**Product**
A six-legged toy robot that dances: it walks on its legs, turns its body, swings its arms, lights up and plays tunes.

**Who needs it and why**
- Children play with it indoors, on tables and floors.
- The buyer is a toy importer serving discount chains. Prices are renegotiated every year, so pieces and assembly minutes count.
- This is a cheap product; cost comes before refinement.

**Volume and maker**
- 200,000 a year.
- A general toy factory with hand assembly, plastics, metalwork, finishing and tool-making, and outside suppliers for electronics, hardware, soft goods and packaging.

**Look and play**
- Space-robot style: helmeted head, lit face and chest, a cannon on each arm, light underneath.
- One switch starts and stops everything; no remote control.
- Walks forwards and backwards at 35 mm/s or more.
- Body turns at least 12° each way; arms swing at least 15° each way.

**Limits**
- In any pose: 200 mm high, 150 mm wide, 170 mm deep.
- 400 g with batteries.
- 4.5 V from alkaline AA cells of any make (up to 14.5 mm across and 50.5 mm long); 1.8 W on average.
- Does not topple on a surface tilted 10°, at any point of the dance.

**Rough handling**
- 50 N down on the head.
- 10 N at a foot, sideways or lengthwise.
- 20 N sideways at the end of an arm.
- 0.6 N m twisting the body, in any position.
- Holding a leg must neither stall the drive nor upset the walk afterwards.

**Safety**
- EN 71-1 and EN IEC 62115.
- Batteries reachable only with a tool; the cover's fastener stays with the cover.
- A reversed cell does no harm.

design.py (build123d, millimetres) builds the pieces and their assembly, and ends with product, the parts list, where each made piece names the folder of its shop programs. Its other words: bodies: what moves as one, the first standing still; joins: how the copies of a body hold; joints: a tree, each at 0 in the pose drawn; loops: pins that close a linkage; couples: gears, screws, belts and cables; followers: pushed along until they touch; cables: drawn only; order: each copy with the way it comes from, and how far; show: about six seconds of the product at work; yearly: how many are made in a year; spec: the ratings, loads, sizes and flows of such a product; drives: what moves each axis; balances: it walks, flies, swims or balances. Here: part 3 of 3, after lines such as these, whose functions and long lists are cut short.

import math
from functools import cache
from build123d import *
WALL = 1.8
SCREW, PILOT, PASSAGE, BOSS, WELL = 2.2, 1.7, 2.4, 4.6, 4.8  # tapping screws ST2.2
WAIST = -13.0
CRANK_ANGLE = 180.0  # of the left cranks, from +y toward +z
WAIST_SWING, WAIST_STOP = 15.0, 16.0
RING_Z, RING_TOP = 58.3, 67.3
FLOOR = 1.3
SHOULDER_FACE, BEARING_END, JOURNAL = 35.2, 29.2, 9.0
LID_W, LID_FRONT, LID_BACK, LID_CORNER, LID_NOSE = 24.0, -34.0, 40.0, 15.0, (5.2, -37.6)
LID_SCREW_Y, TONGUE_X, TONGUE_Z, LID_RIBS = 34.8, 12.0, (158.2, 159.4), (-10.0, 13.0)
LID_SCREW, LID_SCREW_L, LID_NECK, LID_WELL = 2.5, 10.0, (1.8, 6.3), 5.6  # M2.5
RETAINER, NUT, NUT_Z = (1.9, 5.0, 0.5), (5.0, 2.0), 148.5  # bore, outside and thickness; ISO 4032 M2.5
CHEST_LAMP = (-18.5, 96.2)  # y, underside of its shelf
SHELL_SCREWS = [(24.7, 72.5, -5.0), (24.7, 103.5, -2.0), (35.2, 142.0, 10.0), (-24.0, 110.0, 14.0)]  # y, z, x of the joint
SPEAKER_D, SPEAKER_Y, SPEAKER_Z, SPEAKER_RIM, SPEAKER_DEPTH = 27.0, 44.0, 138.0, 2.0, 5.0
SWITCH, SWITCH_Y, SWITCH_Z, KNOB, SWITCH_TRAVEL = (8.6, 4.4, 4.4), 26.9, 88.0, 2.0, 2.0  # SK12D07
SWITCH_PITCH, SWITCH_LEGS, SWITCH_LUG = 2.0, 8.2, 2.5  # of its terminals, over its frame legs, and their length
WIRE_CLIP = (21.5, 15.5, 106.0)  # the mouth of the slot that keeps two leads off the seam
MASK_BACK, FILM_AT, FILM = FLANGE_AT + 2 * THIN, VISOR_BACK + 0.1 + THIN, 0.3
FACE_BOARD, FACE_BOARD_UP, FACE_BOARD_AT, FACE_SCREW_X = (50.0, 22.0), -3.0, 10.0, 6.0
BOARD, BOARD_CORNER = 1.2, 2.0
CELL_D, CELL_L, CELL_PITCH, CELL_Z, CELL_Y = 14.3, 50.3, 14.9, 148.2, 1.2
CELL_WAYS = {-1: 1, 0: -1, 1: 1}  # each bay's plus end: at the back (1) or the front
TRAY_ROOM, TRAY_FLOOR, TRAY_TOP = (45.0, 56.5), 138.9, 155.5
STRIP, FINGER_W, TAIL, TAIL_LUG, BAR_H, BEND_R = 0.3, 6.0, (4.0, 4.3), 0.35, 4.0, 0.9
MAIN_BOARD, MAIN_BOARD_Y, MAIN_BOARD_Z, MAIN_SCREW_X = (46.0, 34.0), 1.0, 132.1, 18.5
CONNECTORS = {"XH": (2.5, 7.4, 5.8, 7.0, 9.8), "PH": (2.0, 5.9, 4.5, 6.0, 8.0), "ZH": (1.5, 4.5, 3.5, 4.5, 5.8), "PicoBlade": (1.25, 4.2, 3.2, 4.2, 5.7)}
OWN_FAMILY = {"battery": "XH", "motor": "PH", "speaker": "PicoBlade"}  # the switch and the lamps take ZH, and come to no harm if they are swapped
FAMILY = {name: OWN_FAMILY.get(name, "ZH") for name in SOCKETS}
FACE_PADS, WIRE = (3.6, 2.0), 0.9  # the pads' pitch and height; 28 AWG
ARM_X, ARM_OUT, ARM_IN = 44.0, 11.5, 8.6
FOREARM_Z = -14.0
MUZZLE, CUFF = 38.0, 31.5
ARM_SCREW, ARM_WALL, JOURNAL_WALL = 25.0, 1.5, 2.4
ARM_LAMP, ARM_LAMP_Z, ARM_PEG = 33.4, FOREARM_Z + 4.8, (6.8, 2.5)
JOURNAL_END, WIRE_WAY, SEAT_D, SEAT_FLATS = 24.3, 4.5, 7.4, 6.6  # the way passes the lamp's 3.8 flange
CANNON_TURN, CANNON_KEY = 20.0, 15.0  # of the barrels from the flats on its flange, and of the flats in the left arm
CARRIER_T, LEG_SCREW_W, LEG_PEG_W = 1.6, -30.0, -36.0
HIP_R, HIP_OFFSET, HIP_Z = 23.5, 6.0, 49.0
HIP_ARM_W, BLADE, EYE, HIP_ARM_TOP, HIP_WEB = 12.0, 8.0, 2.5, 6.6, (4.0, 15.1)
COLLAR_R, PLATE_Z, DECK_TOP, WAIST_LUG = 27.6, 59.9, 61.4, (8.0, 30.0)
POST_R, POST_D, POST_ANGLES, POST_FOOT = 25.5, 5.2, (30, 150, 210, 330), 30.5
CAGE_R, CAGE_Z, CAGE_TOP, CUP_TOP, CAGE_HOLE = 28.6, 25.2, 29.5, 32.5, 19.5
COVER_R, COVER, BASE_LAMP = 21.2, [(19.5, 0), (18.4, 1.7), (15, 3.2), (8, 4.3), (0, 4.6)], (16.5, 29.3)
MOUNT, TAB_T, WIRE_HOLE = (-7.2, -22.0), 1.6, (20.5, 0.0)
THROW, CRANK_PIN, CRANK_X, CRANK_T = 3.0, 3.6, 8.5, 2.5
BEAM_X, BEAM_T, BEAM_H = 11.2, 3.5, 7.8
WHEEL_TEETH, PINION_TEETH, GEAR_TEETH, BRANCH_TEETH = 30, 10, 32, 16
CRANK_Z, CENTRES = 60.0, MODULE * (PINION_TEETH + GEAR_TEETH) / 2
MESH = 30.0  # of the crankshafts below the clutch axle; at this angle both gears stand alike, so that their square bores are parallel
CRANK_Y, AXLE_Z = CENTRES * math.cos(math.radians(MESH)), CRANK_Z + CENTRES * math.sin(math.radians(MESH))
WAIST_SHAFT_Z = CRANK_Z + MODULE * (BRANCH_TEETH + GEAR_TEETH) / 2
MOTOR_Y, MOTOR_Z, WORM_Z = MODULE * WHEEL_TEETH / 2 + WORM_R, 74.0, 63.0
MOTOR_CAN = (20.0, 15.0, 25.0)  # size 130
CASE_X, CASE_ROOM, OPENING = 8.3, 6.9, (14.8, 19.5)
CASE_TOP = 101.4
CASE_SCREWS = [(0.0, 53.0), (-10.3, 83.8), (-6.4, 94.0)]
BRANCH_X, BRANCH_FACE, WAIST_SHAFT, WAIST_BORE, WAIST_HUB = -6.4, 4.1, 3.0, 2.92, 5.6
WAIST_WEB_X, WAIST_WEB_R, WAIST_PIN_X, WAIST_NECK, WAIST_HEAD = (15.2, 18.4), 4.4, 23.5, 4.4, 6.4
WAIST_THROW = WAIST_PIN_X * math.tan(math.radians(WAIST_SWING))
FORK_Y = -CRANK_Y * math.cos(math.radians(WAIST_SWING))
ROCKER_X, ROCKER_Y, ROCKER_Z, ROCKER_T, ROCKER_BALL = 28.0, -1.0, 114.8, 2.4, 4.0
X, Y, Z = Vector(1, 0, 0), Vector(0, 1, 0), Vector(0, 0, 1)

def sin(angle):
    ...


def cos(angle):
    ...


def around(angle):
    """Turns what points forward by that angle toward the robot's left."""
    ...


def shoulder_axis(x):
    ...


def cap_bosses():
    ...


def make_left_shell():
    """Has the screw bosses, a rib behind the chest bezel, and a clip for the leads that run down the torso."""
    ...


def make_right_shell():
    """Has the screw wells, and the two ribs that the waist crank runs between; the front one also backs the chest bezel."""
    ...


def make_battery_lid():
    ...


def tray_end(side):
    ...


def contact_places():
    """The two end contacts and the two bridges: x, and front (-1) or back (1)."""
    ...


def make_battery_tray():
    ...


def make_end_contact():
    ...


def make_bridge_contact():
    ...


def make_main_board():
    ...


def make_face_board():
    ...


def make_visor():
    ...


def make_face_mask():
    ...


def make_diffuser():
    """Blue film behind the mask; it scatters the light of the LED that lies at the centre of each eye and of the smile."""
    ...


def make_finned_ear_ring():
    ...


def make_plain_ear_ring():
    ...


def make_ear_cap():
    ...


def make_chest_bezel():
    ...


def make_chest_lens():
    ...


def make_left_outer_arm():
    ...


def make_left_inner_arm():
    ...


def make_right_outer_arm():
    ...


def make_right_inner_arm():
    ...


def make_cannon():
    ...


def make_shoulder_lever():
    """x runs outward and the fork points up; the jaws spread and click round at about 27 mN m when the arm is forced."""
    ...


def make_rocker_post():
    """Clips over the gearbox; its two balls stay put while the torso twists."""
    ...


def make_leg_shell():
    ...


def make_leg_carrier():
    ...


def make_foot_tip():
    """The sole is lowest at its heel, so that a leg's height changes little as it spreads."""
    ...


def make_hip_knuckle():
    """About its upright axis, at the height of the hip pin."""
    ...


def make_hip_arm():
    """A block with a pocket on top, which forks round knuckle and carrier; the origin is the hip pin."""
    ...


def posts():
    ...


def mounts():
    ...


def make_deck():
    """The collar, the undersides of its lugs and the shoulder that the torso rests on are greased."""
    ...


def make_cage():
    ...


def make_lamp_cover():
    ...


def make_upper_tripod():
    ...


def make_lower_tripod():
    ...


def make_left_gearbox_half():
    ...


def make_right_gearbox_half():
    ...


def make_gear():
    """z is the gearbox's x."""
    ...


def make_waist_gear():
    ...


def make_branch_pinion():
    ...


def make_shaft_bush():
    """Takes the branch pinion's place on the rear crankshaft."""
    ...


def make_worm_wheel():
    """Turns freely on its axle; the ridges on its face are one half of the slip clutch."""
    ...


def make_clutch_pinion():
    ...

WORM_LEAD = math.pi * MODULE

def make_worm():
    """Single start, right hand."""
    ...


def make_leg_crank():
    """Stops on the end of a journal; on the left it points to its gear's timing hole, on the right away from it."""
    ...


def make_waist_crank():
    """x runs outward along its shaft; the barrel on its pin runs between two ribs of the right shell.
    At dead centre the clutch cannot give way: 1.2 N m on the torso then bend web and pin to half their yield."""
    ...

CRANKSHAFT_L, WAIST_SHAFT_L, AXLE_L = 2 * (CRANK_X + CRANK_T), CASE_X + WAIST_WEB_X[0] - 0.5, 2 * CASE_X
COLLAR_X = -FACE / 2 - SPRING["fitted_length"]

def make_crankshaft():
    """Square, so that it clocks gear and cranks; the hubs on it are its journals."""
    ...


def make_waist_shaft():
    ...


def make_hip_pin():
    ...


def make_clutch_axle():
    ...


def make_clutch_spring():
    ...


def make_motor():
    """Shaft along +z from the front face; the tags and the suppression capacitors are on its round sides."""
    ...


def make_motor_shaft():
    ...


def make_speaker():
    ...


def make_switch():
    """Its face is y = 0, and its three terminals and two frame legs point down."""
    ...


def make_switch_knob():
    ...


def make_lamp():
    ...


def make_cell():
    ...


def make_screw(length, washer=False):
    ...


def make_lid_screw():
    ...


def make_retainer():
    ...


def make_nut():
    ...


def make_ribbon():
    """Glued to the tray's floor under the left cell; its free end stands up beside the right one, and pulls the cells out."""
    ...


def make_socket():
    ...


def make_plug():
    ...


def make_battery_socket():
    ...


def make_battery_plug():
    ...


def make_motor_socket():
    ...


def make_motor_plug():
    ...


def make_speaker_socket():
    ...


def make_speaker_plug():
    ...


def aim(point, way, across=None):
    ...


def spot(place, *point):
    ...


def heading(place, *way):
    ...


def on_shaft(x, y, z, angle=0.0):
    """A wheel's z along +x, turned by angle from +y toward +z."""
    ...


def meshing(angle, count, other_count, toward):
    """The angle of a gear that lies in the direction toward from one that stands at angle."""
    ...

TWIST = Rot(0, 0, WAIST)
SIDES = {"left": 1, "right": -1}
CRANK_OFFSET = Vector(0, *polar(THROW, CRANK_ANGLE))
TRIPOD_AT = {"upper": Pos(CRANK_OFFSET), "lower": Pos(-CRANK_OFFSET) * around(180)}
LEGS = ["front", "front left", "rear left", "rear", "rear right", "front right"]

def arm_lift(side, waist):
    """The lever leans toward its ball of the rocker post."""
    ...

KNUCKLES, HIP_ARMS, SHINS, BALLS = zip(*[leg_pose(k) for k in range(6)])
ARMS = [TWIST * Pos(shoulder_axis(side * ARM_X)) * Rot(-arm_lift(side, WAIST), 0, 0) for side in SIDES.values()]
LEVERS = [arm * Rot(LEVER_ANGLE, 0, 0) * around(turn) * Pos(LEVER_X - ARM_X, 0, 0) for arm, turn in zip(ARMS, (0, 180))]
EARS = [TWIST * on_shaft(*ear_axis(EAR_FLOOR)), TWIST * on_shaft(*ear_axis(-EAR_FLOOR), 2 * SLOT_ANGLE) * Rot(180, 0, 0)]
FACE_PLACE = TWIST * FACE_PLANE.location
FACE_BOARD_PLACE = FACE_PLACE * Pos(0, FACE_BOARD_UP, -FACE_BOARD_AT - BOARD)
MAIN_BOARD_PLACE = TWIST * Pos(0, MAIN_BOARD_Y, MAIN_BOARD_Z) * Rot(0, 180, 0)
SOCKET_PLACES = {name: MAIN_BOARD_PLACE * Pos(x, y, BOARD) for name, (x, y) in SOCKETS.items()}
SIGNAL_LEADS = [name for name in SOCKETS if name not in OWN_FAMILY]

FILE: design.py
END_CONTACTS, BRIDGES = ([TWIST * Pos(x, tray_end(side), TRAY_FLOOR) * around(90 + 90 * side) for x, side in places] for places in contact_places())
CELLS = [TWIST * aim((k * CELL_PITCH, CELL_Y - way * CELL_L / 2, CELL_Z), Y * way, X) for k, way in CELL_WAYS.items()]
LID_SCREW_AXIS = TWIST * Pos(0, LID_SCREW_Y, 0)
SPEAKER = TWIST * aim((0, SPEAKER_Y, SPEAKER_Z), Y, X)
SWITCH_PLACE = TWIST * Pos(0, SWITCH_Y, SWITCH_Z)
MOTOR = Pos(0, MOTOR_Y, MOTOR_Z) * Rot(180, 0, 0)
LAMPS = [*[arm * aim((0, 1 - ARM_LAMP, ARM_LAMP_Z), -Y, X) for arm in ARMS], TWIST * aim((0, CHEST_LAMP[0], CHEST_LAMP[1] + 2.25), -Z, X), aim((BASE_LAMP[0], 0, BASE_LAMP[1] + 1), -Z, X)]

GEAR_ANGLE = CRANK_ANGLE - 180
CLUTCH = on_shaft(0, 0, AXLE_Z, meshing(GEAR_ANGLE, GEAR_TEETH, PINION_TEETH, MESH))
CRANKSHAFTS = [on_shaft(0, y, CRANK_Z, GEAR_ANGLE) for y in (-CRANK_Y, CRANK_Y)]
WAIST_ANGLE = math.degrees(math.acos(((FORK_Y - WAIST_PIN_X * sin(WAIST)) / cos(WAIST) + CRANK_Y) / WAIST_THROW))
WAIST_CRANK = Pos(0, -CRANK_Y, WAIST_SHAFT_Z) * Rot(WAIST_ANGLE - 90, 0, 0) * around(180)
WORM = Pos(0, MOTOR_Y, WORM_Z) * around(90 - 360 * (AXLE_Z - WORM_Z) / WORM_LEAD)

SCREWS = {
    "Screw": {
        "ear": [ear * aim((x, y, -WALL), -Z) for ear in EARS for x, y in cap_bosses()],
        "arm": [arm * aim((-2 * side, -ARM_SCREW, FOREARM_Z), X * -side) for arm, side in zip(ARMS, (1, -1))],
        "leg": [shin * aim((0, CARRIER_T / 2, LEG_SCREW_W), Y) for shin in SHINS],
        "cage": [aim((x, y, POST_FOOT - 1.8), -Z) for x, y in posts()],
        "shell": [TWIST * aim((x - WALL - 1.2, y, z), -X) for y, z, x in SHELL_SCREWS],
    },
    "Short screw": {
        "mount": [aim((x, y, PLATE_Z - TAB_T), -Z) for x, y in mounts()],
        "main board": [MAIN_BOARD_PLACE * Pos(x, 0, BOARD) for x in (MAIN_SCREW_X, -MAIN_SCREW_X)],
        "face board": [FACE_BOARD_PLACE * aim((x, 0, 0), -Z) for x in (FACE_SCREW_X, -FACE_SCREW_X)],
    },
}

if __name__ == "__main__":
    gear, crank, crankshaft, hip_pin = make_gear(), make_leg_crank(), make_crankshaft(), make_hip_pin()
    knuckle, hip_arm, carrier, leg_shell, foot = make_hip_knuckle(), make_hip_arm(), make_leg_carrier(), make_leg_shell(), make_foot_tip()
    cannon, lever, ear_cap, lamp, cell = make_cannon(), make_shoulder_lever(), make_ear_cap(), make_lamp(), make_cell()
    end_contact, bridge_contact, socket, plug = make_end_contact(), make_bridge_contact(), make_socket(), make_plug()
    screw, short_screw, gearbox_screw, hip_screw = make_screw(9.5), make_screw(6.5), make_screw(16), make_screw(6.5, washer=True)
    assembly = Compound(children=[
        Location() * make_deck(),  # Deck-1
        Location() * make_cage(),  # Cage-1
        Pos(0, 0, CAGE_Z) * make_lamp_cover(),  # Lamp cover-1
        Location() * make_left_gearbox_half(),  # Left gearbox half-1
        Location() * make_right_gearbox_half(),  # Right gearbox half-1
        Pos(0, ROCKER_Y, 0) * make_rocker_post(),  # Rocker post-1
        MOTOR * make_motor(),  # Motor-1
        MOTOR * make_motor_shaft(),  # Motor shaft-1
        WORM * make_worm(),  # Worm-1
        CLUTCH * make_clutch_axle(),  # Clutch axle-1
        CLUTCH * Pos(0, 0, COLLAR_X) * make_clutch_spring(),  # Clutch spring-1
        CLUTCH * make_worm_wheel(),  # Worm wheel-1
        CLUTCH * make_clutch_pinion(),  # Clutch pinion-1
        *[place * crankshaft for place in CRANKSHAFTS],  # Crankshaft
        *[place * gear for place in CRANKSHAFTS],  # Gear
        on_shaft(BRANCH_X, -CRANK_Y, WAIST_SHAFT_Z, meshing(GEAR_ANGLE, BRANCH_TEETH, GEAR_TEETH, 90)) * make_waist_gear(),  # Waist gear-1
        CRANKSHAFTS[0] * make_branch_pinion(),  # Branch pinion-1
        CRANKSHAFTS[1] * make_shaft_bush(),  # Shaft bush-1
        on_shaft(CASE_X - WAIST_SHAFT_L / 2, -CRANK_Y, WAIST_SHAFT_Z) * make_waist_shaft(),  # Waist shaft-1
        WAIST_CRANK * make_waist_crank(),  # Waist crank-1
        *[around(turn) * on_shaft(CRANK_X, y, CRANK_Z, angle) * crank for turn, angle in ((0, CRANK_ANGLE), (180, -CRANK_ANGLE)) for y in (-CRANK_Y, CRANK_Y)],  # Leg crank
        TRIPOD_AT["upper"] * make_upper_tripod(),  # Upper tripod-1
        TRIPOD_AT["lower"] * make_lower_tripod(),  # Lower tripod-1
        *[place * knuckle for place in KNUCKLES],  # Hip knuckle
        *[place * hip_arm for place in HIP_ARMS],  # Hip arm
        *[place * Rot(0, 90, 0) * hip_pin for place in (*HIP_ARMS, *SHINS)],  # Hip pin
        *[place * carrier for place in SHINS],  # Leg carrier
        *[place * leg_shell for place in SHINS],  # Leg shell
        *[place * foot for place in SHINS],  # Foot tip
        TWIST * make_left_shell(),  # Left shell-1
        TWIST * make_right_shell(),  # Right shell-1
        TWIST * make_battery_lid(),  # Battery lid-1
        TWIST * make_battery_tray(),  # Battery tray-1
        LID_SCREW_AXIS * Pos(0, 0, TRAY_TOP + WALL) * make_lid_screw(),  # Lid screw-1
        LID_SCREW_AXIS * Pos(0, 0, TRAY_TOP - RETAINER[2] - 0.1) * make_retainer(),  # Retainer-1
        LID_SCREW_AXIS * Pos(0, 0, NUT_Z) * make_nut(),  # Nut-1
        TWIST * Pos(0, CELL_Y, 0) * make_ribbon(),  # Ribbon-1
        *[place * end_contact for place in END_CONTACTS],  # End contact
        *[place * bridge_contact for place in BRIDGES],  # Bridge contact
        *[place * cell for place in CELLS],  # Cell
        MAIN_BOARD_PLACE * make_main_board(),  # Main board-1
        *[SOCKET_PLACES[name] * socket for name in SIGNAL_LEADS],  # Socket
        *[SOCKET_PLACES[name] * plug for name in SIGNAL_LEADS],  # Plug
        SOCKET_PLACES["battery"] * make_battery_socket(),  # Battery socket-1
        SOCKET_PLACES["battery"] * make_battery_plug(),  # Battery plug-1
        SOCKET_PLACES["motor"] * make_motor_socket(),  # Motor socket-1
        SOCKET_PLACES["motor"] * make_motor_plug(),  # Motor plug-1
        SOCKET_PLACES["speaker"] * make_speaker_socket(),  # Speaker socket-1
        SOCKET_PLACES["speaker"] * make_speaker_plug(),  # Speaker plug-1
        FACE_BOARD_PLACE * make_face_board(),  # Face board-1
        FACE_PLACE * make_visor(),  # Visor-1
        FACE_PLACE * make_face_mask(),  # Face mask-1
        FACE_PLACE * Pos(0, 0, -FILM_AT - FILM) * make_diffuser(),  # Diffuser-1
        EARS[0] * make_finned_ear_ring(),  # Finned ear ring-1
        EARS[1] * make_plain_ear_ring(),  # Plain ear ring-1
        *[place * ear_cap for place in EARS],  # Ear cap
        TWIST * make_chest_bezel(),  # Chest bezel-1
        TWIST * make_chest_lens(),  # Chest lens-1
        SPEAKER * make_speaker(),  # Speaker-1
        SWITCH_PLACE * make_switch(),  # Switch-1
        SWITCH_PLACE * Pos(SWITCH_TRAVEL / 2, 0, 0) * make_switch_knob(),  # Switch knob-1
        ARMS[0] * make_left_outer_arm(),  # Left outer arm-1
        ARMS[0] * make_left_inner_arm(),  # Left inner arm-1
        ARMS[1] * make_right_outer_arm(),  # Right outer arm-1
        ARMS[1] * make_right_inner_arm(),  # Right inner arm-1
        *[arm * aim((0, -MUZZLE, FOREARM_Z), -Y, X) * around(side * CANNON_KEY) * cannon for arm, side in zip(ARMS, (1, -1))],  # Cannon
        *[place * lever for place in LEVERS],  # Shoulder lever
        *[place * lamp for place in LAMPS[:3]],  # Lamp
        LAMPS[3] * lamp,  # Colour lamp-1
        *[place * screw for places in SCREWS["Screw"].values() for place in places],  # Screw
        *[place * short_screw for places in SCREWS["Short screw"].values() for place in places],  # Short screw
        *[aim((-CASE_X, y, z), -X) * gearbox_screw for y, z in CASE_SCREWS],  # Gearbox screw
        *[place * Pos(0, 0, DECK_TOP + 0.2 - HIP_Z) * hip_screw for place in KNUCKLES],  # Hip screw
    ])


# ================================================================ the product
def copies(name, *numbers):
    return [f"{name}-{n}" for n in numbers]


def one(*names):
    return [f"{name}-1" for name in names]


def screws(use):
    kind = next(kind for kind, uses in SCREWS.items() if use in uses)
    uses = [name for name, places in SCREWS[kind].items() for _ in places]
    return [f"{kind}-{n}" for n, name in enumerate(uses, 1) if name == use]


def made(material, finish, *names, **words):
    return {name: {"folder": name.lower().replace(" ", "_"), "material": material, "finish": finish, **words} for name in names}


def hinge(name, on, moves, place, axis, **words):
    return {"name": name, "type": "hinge", "on": on, "moves": moves, "at": spot(place, 0, 0, 0), "axis": heading(place, *axis), **words}


def put(names, place, way, travel, **words):
    return {"put": [names] if isinstance(names, str) else names, "from": heading(place, *way), "travel": travel, **words}


def along(names, place, *moves):
    return {"put": [names] if isinstance(names, str) else names, "path": [heading(place, *move) for move in moves]}


def first(name):
    return {"put": [name]}


WORLD = Location()
WHITE, BLACK, NATURAL = "white plastic", "#151516 plastic", "#ece8dc plastic"
MOTOR_NAME = "brushed DC motor, size 130, 3-6 V 1.5 W, with knurled shaft and suppression capacitors"
SWITCH_NAME = "slide switch SK12D07, 30 V 0.5 A"
PIECES = {
    **made("ABS", WHITE, "Left shell", "Right shell", "Battery lid", "Battery tray", "Ear cap", "Leg shell", "Left outer arm", "Left inner arm", "Right outer arm", "Right inner arm"),
    **made("ABS", BLACK, "Deck", "Cage", "Left gearbox half", "Right gearbox half", "Hip knuckle", "Hip arm", "Leg carrier", "Chest bezel"),
    **made("ABS", "#242526 plastic", "Face mask"),
    **made("ABS", "#3b3d40 plastic", "Finned ear ring", "Plain ear ring"),
    **made("PC", "#17191a clear plastic", "Visor"),
    **made("PET", "#28434f translucent plastic", "Diffuser"),
    **made("PC", "#1f9ccb translucent plastic", "Cannon", "Chest lens"),
    **made("PC", "clear", "Lamp cover"),
    **made("TPE", "black rubber", "Foot tip"),
    **made("acetal (POM)", NATURAL, "Worm", "Gear", "Waist gear", "Waist crank", "Shoulder lever", "Rocker post"),
    **made("acetal (POM)", BLACK, "Upper tripod", "Lower tripod"),
    **made("PA6", BLACK, "Leg crank"),
    **made("PA6", NATURAL, "Worm wheel", "Clutch pinion", "Branch pinion", "Shaft bush"),
    **made("cold-heading steel C10C", "nickel", "Crankshaft", "Waist shaft", "Clutch axle", "Hip pin"),
    **made("spring steel", "steel", "Clutch spring"),
    **made("phosphor bronze", "nickel", "End contact", "Bridge contact", flexible=True, set=True),
    **made("FR4", "green", "Main board"),
    **made("FR4", "white", "Face board"),
    "Motor": {"bought": MOTOR_NAME, "finish": "zinc steel", "material": "steel", "grams": 17},
    "Motor shaft": {"bought": MOTOR_NAME, "finish": "steel", "material": "steel", "grams": 0.9},
    "Speaker": {"bought": "speaker 27 mm, 8 ohm 0.5 W", "finish": "zinc steel", "material": "steel", "grams": 5},
    "Switch": {"bought": SWITCH_NAME, "finish": "nickel", "material": "steel", "grams": 0.4},

    "Switch knob": {"bought": SWITCH_NAME, "finish": "black plastic", "material": "PA6", "grams": 0.1},
    **{name: {"bought": part, "finish": NATURAL, "material": "PA6"} for name, part in {
        "Socket": "JST ZH header B2B-ZR, 1 A", "Plug": "JST ZH plug ZHR-2 with crimp contacts, 1 A",
        "Battery socket": "JST XH header B2B-XH-A, 3 A", "Battery plug": "JST XH plug XHP-2 with crimp contacts, 3 A",
        "Motor socket": "JST PH header B2B-PH-K, 2 A", "Motor plug": "JST PH plug PHR-2 with crimp contacts, 2 A",
        "Speaker socket": "Molex PicoBlade header 53047-0210, 1 A", "Speaker plug": "Molex PicoBlade plug 51021-0200 with crimp contacts, 1 A"}.items()},
    "Lid screw": {"bought": "captive pan-head screw M2.5 x 10, cross recess, with plain neck", "finish": "zinc steel", "material": "steel", "grams": 0.5,
                  "threads": [{"male": True, "d": LID_SCREW, "pitch": 0.45, "from": [0, 0, -LID_NECK[1]], "to": [0, 0, -LID_SCREW_L]}]},
    "Retainer": {"bought": "nylon push-on retaining washer for M2.5", "finish": NATURAL, "material": "PA6", "flexible": True},
    "Nut": {"bought": "ISO4032 M2.5"},
    "Ribbon": {"bought": "polyester ribbon 8 x 0.2, cut to length", "finish": "black fabric", "material": "fabric", "flexible": True},
    "Cell": {"bought": "CELL AA", "grams": 23},
    "Lamp": {"bought": "LED 3", "finish": "clear"},
    "Colour lamp": {"bought": "LED 3 mm, self-cycling seven colours, 3-5 V 20 mA", "finish": "clear", "material": "epoxy", "grams": 0.1},
    "Screw": {"bought": "TAPPING 2.2x9.5"},
    "Short screw": {"bought": "TAPPING 2.2x6.5"},
    "Gearbox screw": {"bought": "TAPPING 2.2x16"},
    "Hip screw": {"bought": "washer-head tapping screw 2.2 x 6.5", "finish": "zinc steel", "material": "steel", "grams": 0.35,
                  "threads": [{"male": True, "d": SCREW, "pitch": -0.8, "from": [0, 0, 0], "to": [0, 0, -6.5]}]},
}

SOCKET_COPIES, PLUG_COPIES = ([*copies(part, *range(1, len(SIGNAL_LEADS) + 1)), *one(*[f"{name} {part}".capitalize() for name in OWN_FAMILY])] for part in ("Socket", "Plug"))
BODIES = {
    "base": one("Deck", "Cage", "Left gearbox half", "Right gearbox half", "Motor"),
    "rotor": one("Motor shaft", "Worm"),
    # The wheel runs free on the axle. The spring presses its ridges into the pinion with 3.7 N, and with 4.2 N at their crests: greased, they
    # start to climb at 48 mN m on the cranks and jump at 54, between the dance's 36 and the motor's stall at 70. As one body
    "clutch": one("Clutch axle", "Clutch spring", "Worm wheel", "Clutch pinion"),
    "front crankshaft": [*one("Crankshaft", "Gear", "Branch pinion"), *copies("Leg crank", 1, 4)],
    "rear crankshaft": ["Crankshaft-2", "Gear-2", "Shaft bush-1", *copies("Leg crank", 2, 3)],
    "waist crank": one("Waist shaft", "Waist crank", "Waist gear"),
    "upper tripod": one("Upper tripod"),
    "lower tripod": one("Lower tripod"),
    "torso": [*one("Left shell", "Right shell", "Battery lid", "Battery tray", "Main board", "Face board", "Visor", "Face mask", "Diffuser",
                   "Finned ear ring", "Plain ear ring", "Chest bezel", "Chest lens", "Speaker", "Switch", "Lid screw", "Retainer", "Nut", "Ribbon"),
              *copies("End contact", 1, 2), *copies("Bridge contact", 1, 2), *copies("Cell", 1, 2, 3), *copies("Ear cap", 1, 2), "Lamp-3", *screws("shell"),
              *screws("ear"), *screws("main board"), *screws("face board"), *SOCKET_COPIES, *PLUG_COPIES],
    "switch knob": one("Switch knob"),
}
JOINTS = [
    hinge("crank", "base", "front crankshaft", Pos(0, -CRANK_Y, CRANK_Z), X),
    hinge("rear crank", "base", "rear crankshaft", Pos(0, CRANK_Y, CRANK_Z), X),
    hinge("clutch", "base", "clutch", Pos(0, 0, AXLE_Z), X),
    hinge("motor", "base", "rotor", Pos(0, MOTOR_Y, MOTOR_Z), Z),
    hinge("waist crank", "base", "waist crank", Pos(0, -CRANK_Y, WAIST_SHAFT_Z), X),
    # The range is the crank's; forced by hand, the waist goes a degree further, to its stops
    hinge("waist", "base", "torso", Pos(0, 0, RING_Z + FLOOR / 2), Z, range=[-WAIST_SWING - WAIST, WAIST_SWING - WAIST]),
    {"name": "switch", "type": "slide", "on": "torso", "moves": "switch knob",
     "at": spot(SWITCH_PLACE, 0, -1.2, 0), "axis": heading(TWIST, -1, 0, 0), "range": [0, SWITCH_TRAVEL], "holds_by": one("Switch", "Switch knob")},
]
JOINS = [[a, b, "press"] for a, b in (
    one("Worm", "Motor shaft"), one("Clutch pinion", "Clutch axle"), one("Gear", "Crankshaft"), one("Branch pinion", "Crankshaft"),
    ("Gear-2", "Crankshaft-2"), ("Shaft bush-1", "Crankshaft-2"), one("Nut", "Battery tray"), one("Waist gear", "Waist shaft"), one("Waist crank", "Waist shaft"),
    ("Leg crank-1", "Crankshaft-1"), ("Leg crank-4", "Crankshaft-1"), ("Leg crank-2", "Crankshaft-2"), ("Leg crank-3", "Crankshaft-2"))]
JOINS += [[contact, "Battery tray-1", "stake"] for contact in (*copies("End contact", 1, 2), *copies("Bridge contact", 1, 2))]
JOINS += [[*one("Chest lens", "Chest bezel"), "glue"], [*one("Diffuser", "Face mask"), "glue"], [*one("Lamp cover", "Cage"), "glue"],
          [*one("Colour lamp", "Cage"), "glue"], ["Lamp-3", "Left shell-1", "glue"], [*one("Ribbon", "Battery tray"), "glue"]]
JOINS += [[*one("Rocker post", f"{side} gearbox half"), "snap"] for side in ("Left", "Right")]
JOINS += [[socket, "Main board-1", "solder"] for socket in SOCKET_COPIES] + [[plug, socket, "press"] for plug, socket in zip(PLUG_COPIES, SOCKET_COPIES)]
LOOPS, FOLLOWERS = [], [{"joint": "waist", "between": one("Right shell", "Waist crank"), "pushed": True}]
for level, side in (("upper", 1), ("lower", -1)):
    crank_pin = lambda y: Pos(Vector(side * (BEAM_X + BEAM_T / 2), y, CRANK_Z) + CRANK_OFFSET * side)
    JOINTS.append(hinge(f"{level} tripod", "front crankshaft", f"{level} tripod", crank_pin(-CRANK_Y), X))
    LOOPS.append({"between": [f"{level} tripod", "rear crankshaft"], "at": spot(crank_pin(CRANK_Y), 0, 0, 0), "axis": [1, 0, 0]})
for n, name in enumerate(LEGS, 1):
    BODIES[f"{name} knuckle"] = [f"Hip knuckle-{n}", f"Hip screw-{n}"]
    BODIES[f"{name} hip arm"] = [f"Hip arm-{n}", *copies("Hip pin", n, n + 6)]
    BODIES[f"{name} leg"] = [f"Leg carrier-{n}", f"Leg shell-{n}", f"Foot tip-{n}", screws("leg")[n - 1]]
    JOINTS += [hinge(f"{name} hip swing", "base", f"{name} knuckle", KNUCKLES[n - 1] * Pos(0, 0, PLATE_Z - 1.5 - HIP_Z), Z),
               hinge(f"{name} hip lift", f"{name} knuckle", f"{name} hip arm", HIP_ARMS[n - 1], -X),
               hinge(f"{name} knee", f"{name} hip arm", f"{name} leg", SHINS[n - 1], -X)]
    LOOPS.append({"between": [f"{name} leg", "upper tripod" if n % 2 else "lower tripod"], "type": "ball", "at": [round(v, 4) for v in BALLS[n - 1]], "axis": heading(KNUCKLES[n - 1], 0, -1, 0)})
    JOINS += [[f"Hip pin-{n}", f"Hip arm-{n}", "press"], [f"Hip pin-{n + 6}", f"Hip arm-{n}", "press"], [f"Foot tip-{n}", f"Leg carrier-{n}", "press"]]
for n, (name, hand) in enumerate(SIDES.items(), 1):
    side = name.title()
    span = sorted(round(arm_lift(hand, waist) - arm_lift(hand, WAIST), 1) for waist in (WAIST_SWING + 0.4, -WAIST_SWING - 0.4))
    BODIES[f"{name} arm"] = [*one(f"{side} outer arm", f"{side} inner arm"), f"Cannon-{n}", f"Lamp-{n}", f"Shoulder lever-{n}", screws("arm")[n - 1]]
    # The range is the driven one; forced by hand, the arm clicks round in its lever
    JOINTS.append(hinge(f"{name} shoulder", "torso", f"{name} arm", TWIST * Pos(shoulder_axis(hand * (SHOULDER_FACE + BEARING_END) / 2)), -X, range=span))
    FOLLOWERS.append({"joint": f"{name} shoulder", "between": [f"Shoulder lever-{n}", "Rocker post-1"], "pushed": True})
    JOINS += [[f"Shoulder lever-{n}", f"{side} inner arm-1", "snap"], [f"Lamp-{n}", f"{side} inner arm-1", "glue"]]


RIGHT_LEGS = (5, 6)


def leg_shell_steps(n):
    return [put(f"Leg shell-{n}", SHINS[n - 1], -Y, 35), put(screws("leg")[n - 1], SHINS[n - 1], Y, 11)]


def tripod_steps(level, legs, *moves):
    """A tripod frame takes its three legs, while the driver has a free way to their screws, and is hung on its two cranks."""
    steps = [first(f"{level} tripod-1")]
    for n in legs:
        arm, shin = HIP_ARMS[n - 1], SHINS[n - 1]
        steps += [along(f"Leg carrier-{n}", shin, (0, 0, 6), (0, -15, 0)), put(f"Foot tip-{n}", shin, -Z, 12), put(f"Hip arm-{n}", arm, Z, 15), put(f"Hip pin-{n + 6}", arm, X, 20),
                  *([] if n in RIGHT_LEGS else leg_shell_steps(n))]
    return [{"group": f"{level} legs", "steps": steps}, along(f"@{level} legs", WORLD, *moves, (0, 0, -80))]


def hip_pin_step(n):
    """The hip arm is swung up round its knuckle, and the pin goes in from the side on which its line leaves the skirt."""
    arm = HIP_ARMS[n - 1]
    outward = Vector(heading(arm, 1, 0, 0)).dot(arm.position) > -0.01
    return put(f"Hip pin-{n}", arm, X if outward else -X, HIP_ARM_W + 2)


def side_group(n, side):
    """An arm, and the shell that carries it with its ear. The lamp's lead goes lamp first through the journal, and plug first through the shell."""
    out, arm, ring = X * SIDES[side.lower()], ARMS[n - 1], "Finned ear ring-1" if n == 1 else "Plain ear ring-1"
    arm_steps = [first(f"{side} inner arm-1"), put([f"Lamp-{n}", f"Cannon-{n}"], arm, out, 25), put(f"{side} outer arm-1", arm, out, 25), put(screws("arm")[n - 1], arm, -out, 20)]
    shell_steps = [first(f"{side} shell-1"), put(ring, TWIST, out, 20), put(f"Ear cap-{n}", TWIST, out, 25), put(screws("ear")[2 * n - 2:2 * n], TWIST, -out, 15),
                   {"group": f"{side} arm", "steps": arm_steps}, put(f"@{side} arm", TWIST, out, 30), along(f"Shoulder lever-{n}", LEVERS[n - 1], (0, 0, 10), (-12, 0, 0))]
    return {"group": f"{side} side", "steps": shell_steps}


ORDER = [
    first("Left gearbox half-1"),
    {"group": "rear shaft", "steps": [first("Crankshaft-2"), put("Gear-2", WORLD, X, 15), put("Shaft bush-1", WORLD, -X, 15)]},
    put("@rear shaft", WORLD, -X, 30),
    {"group": "front shaft", "steps": [first("Crankshaft-1"), put("Gear-1", WORLD, X, 15)]},
    put("@front shaft", WORLD, -X, 30),
    {"group": "slip clutch", "steps": [first("Clutch axle-1"), put("Clutch spring-1", WORLD, X, 20), put("Worm wheel-1", WORLD, X, 15), put("Clutch pinion-1", WORLD, X, 15)]},
    put("@slip clutch", WORLD, -X, 30),
    put("Branch pinion-1", WORLD, -X, 15),
    {"group": "waist drive", "steps": [first("Waist shaft-1"), put("Waist gear-1", WORLD, X, 20)]},
    put("@waist drive", WORLD, -X, 30),
    {"group": "motor with worm", "steps": [{"put": one("Motor", "Motor shaft")}, put("Worm-1", WORLD, -Z, 15)]},
    put("@motor with worm", WORLD, -X, 30),
    put("Right gearbox half-1", WORLD, -X, 40),
    put(copies("Gearbox screw", 1, 2, 3), WORLD, -X, 20),
    put(copies("Leg crank", 1, 2), WORLD, X, 10),
    put(copies("Leg crank", 3, 4), WORLD, -X, 10),
    *tripod_steps("Upper", (1, 3, 5), (BEAM_T + 0.2, 0, 0)),
    *tripod_steps("Lower", (2, 4, 6), (-BEAM_T - 0.2, 0, 0), (0, 0, -7.5), (0, -14, 0)),
    {"group": "hip deck", "steps": [first("Deck-1"), *[step for n in range(1, len(LEGS) + 1) for step in (put(f"Hip knuckle-{n}", WORLD, -Z, 35), put(f"Hip screw-{n}", WORLD, Z, 12))]]},
    put("@hip deck", WORLD, Z, 100),
    put(screws("mount"), WORLD, -Z, 40),
    *[hip_pin_step(n) for n in range(1, len(LEGS) + 1)],
    # The base lamp's plug goes up through the deck before the cage is screwed on.
    {"group": "lamp cage", "steps": [first("Cage-1"), put("Colour lamp-1", WORLD, Z, 12), put("Lamp cover-1", WORLD, -Z, 10)]},
    put("@lamp cage", WORLD, -Z, 40),
    put(screws("cage"), WORLD, -Z, 12),
    put("Waist crank-1", WORLD, -X, 12),
    put("Rocker post-1", WORLD, Z, 25),
    side_group(1, "Left"),
    along("@Left side", TWIST, (7, 0, 0), (0, 0, 4), (73, 0, 0)),
    put("Lamp-3", TWIST, -X, 25),
    {"group": "chest", "steps": [first("Chest bezel-1"), put("Chest lens-1", TWIST, Y, 20)]},
    along("@chest", TWIST, (-4, 0, 0), (0, -30, 0)),
    {"group": "face", "steps": [first("Face mask-1"), put("Diffuser-1", FACE_PLACE, -Z, 10), put("Face board-1", FACE_PLACE, -Z, 10),
                                put(screws("face board"), FACE_PLACE, -Z, 10), put("Visor-1", FACE_PLACE, Z, 10)]},
    put("@face", TWIST, -X, 60),
    {"group": "battery bay", "steps": [first("Battery tray-1"), put([*copies("End contact", 1, 2), *copies("Bridge contact", 1, 2)], WORLD, Z, 25), put("Ribbon-1", WORLD, Z, 25),
                                       put("Nut-1", WORLD, -Z, 10), put("Main board-1", WORLD, -Z, 10), put(SOCKET_COPIES, WORLD, -Z, 10), put(screws("main board"), WORLD, -Z, 10)]},
    put("@battery bay", TWIST, -X, 50),
    put("Speaker-1", TWIST, -X, 30),
    put(one("Switch", "Switch knob"), TWIST, -X, 25),
    # The right side lies by the robot, on the spare loop of its lamp's lead, while all leads are plugged in.
    side_group(2, "Right"),
    put(PLUG_COPIES, WORLD, -Z, 7),
    put("@Right side", TWIST, -X, 80),
    put(screws("shell"), TWIST, -X, 60),
    # The waist ring has slid over the two right legs, so their shells come now. For their screws the test run stops with the cranks half
    # a turn on: the corner legs then spread by 14 degrees, and a straight driver's line passes 5 mm under the opposite foot.
    *[step for n in RIGHT_LEGS for step in leg_shell_steps(n)],
    put(copies("Cell", 1, 2, 3), WORLD, Z, 40),
    put("Retainer-1", WORLD, Z, 20),
    {**along("Battery lid-1", TWIST, (0, 4, 0), (0, 0, 40)), "turn": {"at": spot(TWIST, 0, LID_FRONT, 162.3), "axis": heading(TWIST, 1, 0, 0), "angle": 25}},
    put("Lid screw-1", WORLD, Z, 20),
]


def wire(colour, *stations):
    """Through stations of body, place, point and direction."""
    return {"d": WIRE, "finish": f"{colour} rubber", "through": [[body, spot(place, *point), heading(place, *Vector(way).normalized())] for body, place, point, way in stations]}


def lead(socket, colour, route):
    """The two wires from a plug; route gives the stations of the plus (1) or the minus (-1) wire."""
    pitch, *_, top = CONNECTORS[FAMILY[socket]]
    start = lambda pole: ("torso", SOCKET_PLACES[socket], (-pole * pitch / 2, 0, top), Z)
    return [wire(shade, start(pole), *route(pole)) for pole, shade in ((1, colour), (-1, "black"))]


def in_torso(point, way):
    return "torso", TWIST, point, way


def in_base(point, way):
    return "base", WORLD, point, way


def battery_route(pole):
    tail = TRAY_FLOOR - TAIL[1] + 1
    if pole > 0:
        return [in_torso((9, 18, 117.5), Y), in_torso((-2, 25, 126), (-1, 0, 0.6)), in_torso((-CELL_PITCH, tray_end(1) - STRIP, tail), (-0.3, 0.5, 1))]
    return [in_torso((11, 9, 118), (1, -1, 0)), in_torso((26, -8, 126), (0.3, -1, 0.8)), in_torso((20, -19, tail), (-1, -1, 0.1)), in_torso((CELL_PITCH, tray_end(-1) + STRIP, tail), -Y)]


def in_clip(pole, side):
    x, y, z = WIRE_CLIP
    return in_torso((x + 2.5 + 0.55 * pole, y + side * 0.5, z), -Z)


def switch_route(pole):
    """Down the left shell, to the middle terminal and the right one: the toy runs with the knob slid to its right."""
    row, low = SWITCH_Y - SWITCH[2] / 2, SWITCH_Z - SWITCH[1] / 2 - SWITCH_LUG
    return [in_clip(pole, 1), in_torso((17.5 + 0.55 * pole, 18.3, 90), (-0.2, 0.1, -1)),
            in_torso((8, row - 1, 78.6 - 0.6 * pole), (-1, 0.3, 0)), in_torso((-SWITCH_PITCH * (pole > 0), row, low), Z)]


def speaker_route(pole):
    return [in_torso((pole, 19, 119.5), Y), in_torso((5 * pole, 33, 125), (0.3 * pole, 1, 1)), in_torso((9 * pole, SPEAKER_Y - SPEAKER_RIM, SPEAKER_Z - 5), Y)]


def motor_route(pole):
    """With a loop of slack for the waist's twist, and down through the clip on the gearbox."""
    tag = lambda z: in_base((11.5 * pole, MOTOR_Y, z), -Z)
    loop = [in_torso((-2, 18, 107.5), (1, 0, -0.2)), in_torso((5, 14.5, 109), (1, -0.6, 0))] if pole > 0 else [in_torso((-9, 7, 113), (-0.7, -0.1, -1))]
    return [*loop, tag(CASE_TOP + 2), tag(MOTOR_Z + MOTOR_CAN[2] - 2.2)]


def base_lamp_route(pole):
    """Over the rocker post and through the clip, in an S of slack for the waist's twist, then down through the deck."""
    x, bows = WIRE_HOLE[0] + 0.55 * pole, ((19.5, 11, 93), (27, 8, 79))
    return [in_torso((20.5 + 0.55 * pole, -4, 120.5), Y), in_torso((22 + 0.55 * pole, 8, 119.5), (0.1, 1, -0.3)), in_clip(pole, -1), *[in_torso((u + 0.55 * pole, v, w), -Z) for u, v, w in bows],
            in_base((x, 0, DECK_TOP + 3), -Z), in_base((x, 0, 52), -Z), ("base", LAMPS[3], (1.25 * pole, 0, -4), Z)]


def face_route(pole):
    return [in_torso((pole, -15.5, 121), -Y), ("torso", FACE_BOARD_PLACE, (pole * FACE_PADS[0] / 2, FACE_PADS[1], 0), Z)]


def chest_lamp_route(pole):
    return [("torso", LAMPS[2], (1.25 * pole, 0, -4), Z)]


def arm_route(n, name):
    """The right lead has a spare loop of 80 mm beside the tray."""
    hand, arm = SIDES[name], ARMS[n]
    loop = [((-21, -10, 121), (-1, 0.6, 0)), ((-26, -2, 123), Y), ((-26.5, 9, 134), Z), ((-27.5, -2, 145), -Y), ((-28, -15, 134), -Z), ((-22, -16, 116), (0.6, 0.2, -1))] if hand < 0 else []
    in_arm = lambda pole, x, y, z, way: (f"{name} arm", arm, (hand * x, y, z + 0.55 * pole), way)
    return lambda pole: [*[in_torso((x + 0.55 * pole, y, z + 0.4 * pole), way) for (x, y, z), way in loop],
                         in_torso((hand * 14 + 0.55 * pole, -10.5, 105), -Z), in_arm(pole, JOURNAL_END - ARM_X - 1.5, 0, 0, X * hand), in_arm(pole, -6.5, 0, 0, X * hand),
                         (f"{name} arm", arm, (0.55 * pole - 1.2 * hand, -4.6, -1.6), (0.45 * hand, -1, -0.65)), (f"{name} arm", arm, (0.55 * pole, -10.4, -6.3), (0, -1, -0.75)),
                         (f"{name} arm", arm, (0.55 * pole, -19, -10), (0, -1, 0.1)), (f"{name} arm", LAMPS[n], (1.25 * pole, 0, -4), Z)]


# One rail: three LR6 cells in series, 4.5 V, 0.45 A in the dance and 1.3 A at a start. On the main board it runs through a 0.75 A resettable
# fuse and two AO3401 (4 A) back to back, which cut every load and block reversed cells. The slide switch, the only stop, carries just their
# gate current of 0.5 mA. The clutch slips before the motor stalls.
# Each lead is two 28 AWG wires with a keyed plug at that board.
#   battery lead (XH, 3 A): both end contacts        switch lead (ZH, 1 A): the slide switch
#   motor lead (PH, 2 A): H-bridge of AO3400 and AO3401, 4 A
#   speaker lead (PicoBlade, 1 A): PAM8301 bridge amplifier behind a capacitor; no DC, 1.8 V peak, 0.2 W at full sound and 0.4 W at worst
#   face lead (ZH): face board, three LEDs, 30 mA
#   chest, left, right and base lamp leads (ZH): one output of the sound chip each, through a resistor, 10 mA
CABLES = [*lead("battery", "red", battery_route), *lead("switch", "red", switch_route), *lead("speaker", "yellow", speaker_route), *lead("motor", "red", motor_route),
          *lead("base lamp", "green", base_lamp_route), *lead("face", "blue", face_route), *lead("chest lamp", "blue", chest_lamp_route),
          *lead("left lamp", "blue", arm_route(0, "left")), *lead("right lamp", "blue", arm_route(1, "right"))]

product = {
    "name": "Six-legged dancing toy robot",
    "yearly": 200000,
    "pieces": PIECES,
    "bodies": BODIES,
    "joins": JOINS,
    "joints": JOINTS,
    "loops": LOOPS,
    "followers": FOLLOWERS,
    # The motor drives and the cranks follow; the train is listed from the crank back
    "couples": [
        {"follows": "clutch", "drive": "crank", "ratio": -GEAR_TEETH / PINION_TEETH, "between": one("Clutch pinion", "Gear")},
        {"follows": "motor", "drive": "clutch", "ratio": -WHEEL_TEETH, "between": one("Worm", "Worm wheel")},
        {"follows": "rear crank", "drive": "clutch", "ratio": -PINION_TEETH / GEAR_TEETH, "between": ["Gear-2", "Clutch pinion-1"]},
        {"follows": "waist crank", "drive": "crank", "ratio": -BRANCH_TEETH / GEAR_TEETH, "between": one("Waist gear", "Branch pinion")},
    ],
    # 0.8 mN m at 9,000 rpm through 96 : 1, at 40 % efficiency. The dance takes 23 mN m on average and 36 at most, and walks 28 mm a turn.
    "drives": [{"joint": "crank", "by": one("Motor", "Motor shaft"), "rated": 0.03, "peak": 0.07, "speed": 560}],
    "balances": True,
    "cables": CABLES,
    "order": ORDER,
    "show": [{"move": {"switch": SWITCH_TRAVEL}, "seconds": 0.3}, {"light": True, "seconds": 0.3},
             {"move": {"crank": 1440}, "seconds": 2.8, "steady": True}, {"move": {"crank": 0}, "seconds": 2.8, "steady": True}],
    # The loads are a child's hand: on the head, at a toe, sideways on a cannon, and twisting the waist, past the 0.5 N m at which the clutch slips in mid-swing.
    # The journal takes the cannon's load into the shell; the lever clicks round before it puts more than 1.4 N on the rocker post.
    "spec": {"grams": 325, "size": [125, None, 175], "volts": 4.5, "watts": 1.8,
             "loads": [{"on": "Battery lid-1", "newtons": 50, "way": [0, 0, -1]}, {"on": "Foot tip-1", "newtons": 10, "way": [1, 0, 0]},
                       {"on": "Foot tip-4", "newtons": 10, "way": [0, -1, 0]}, {"on": "Cannon-1", "newtons": 20, "way": heading(TWIST, 1, 0, 0)},
                       {"joint": "waist", "newton_metres": 0.6}]},
}
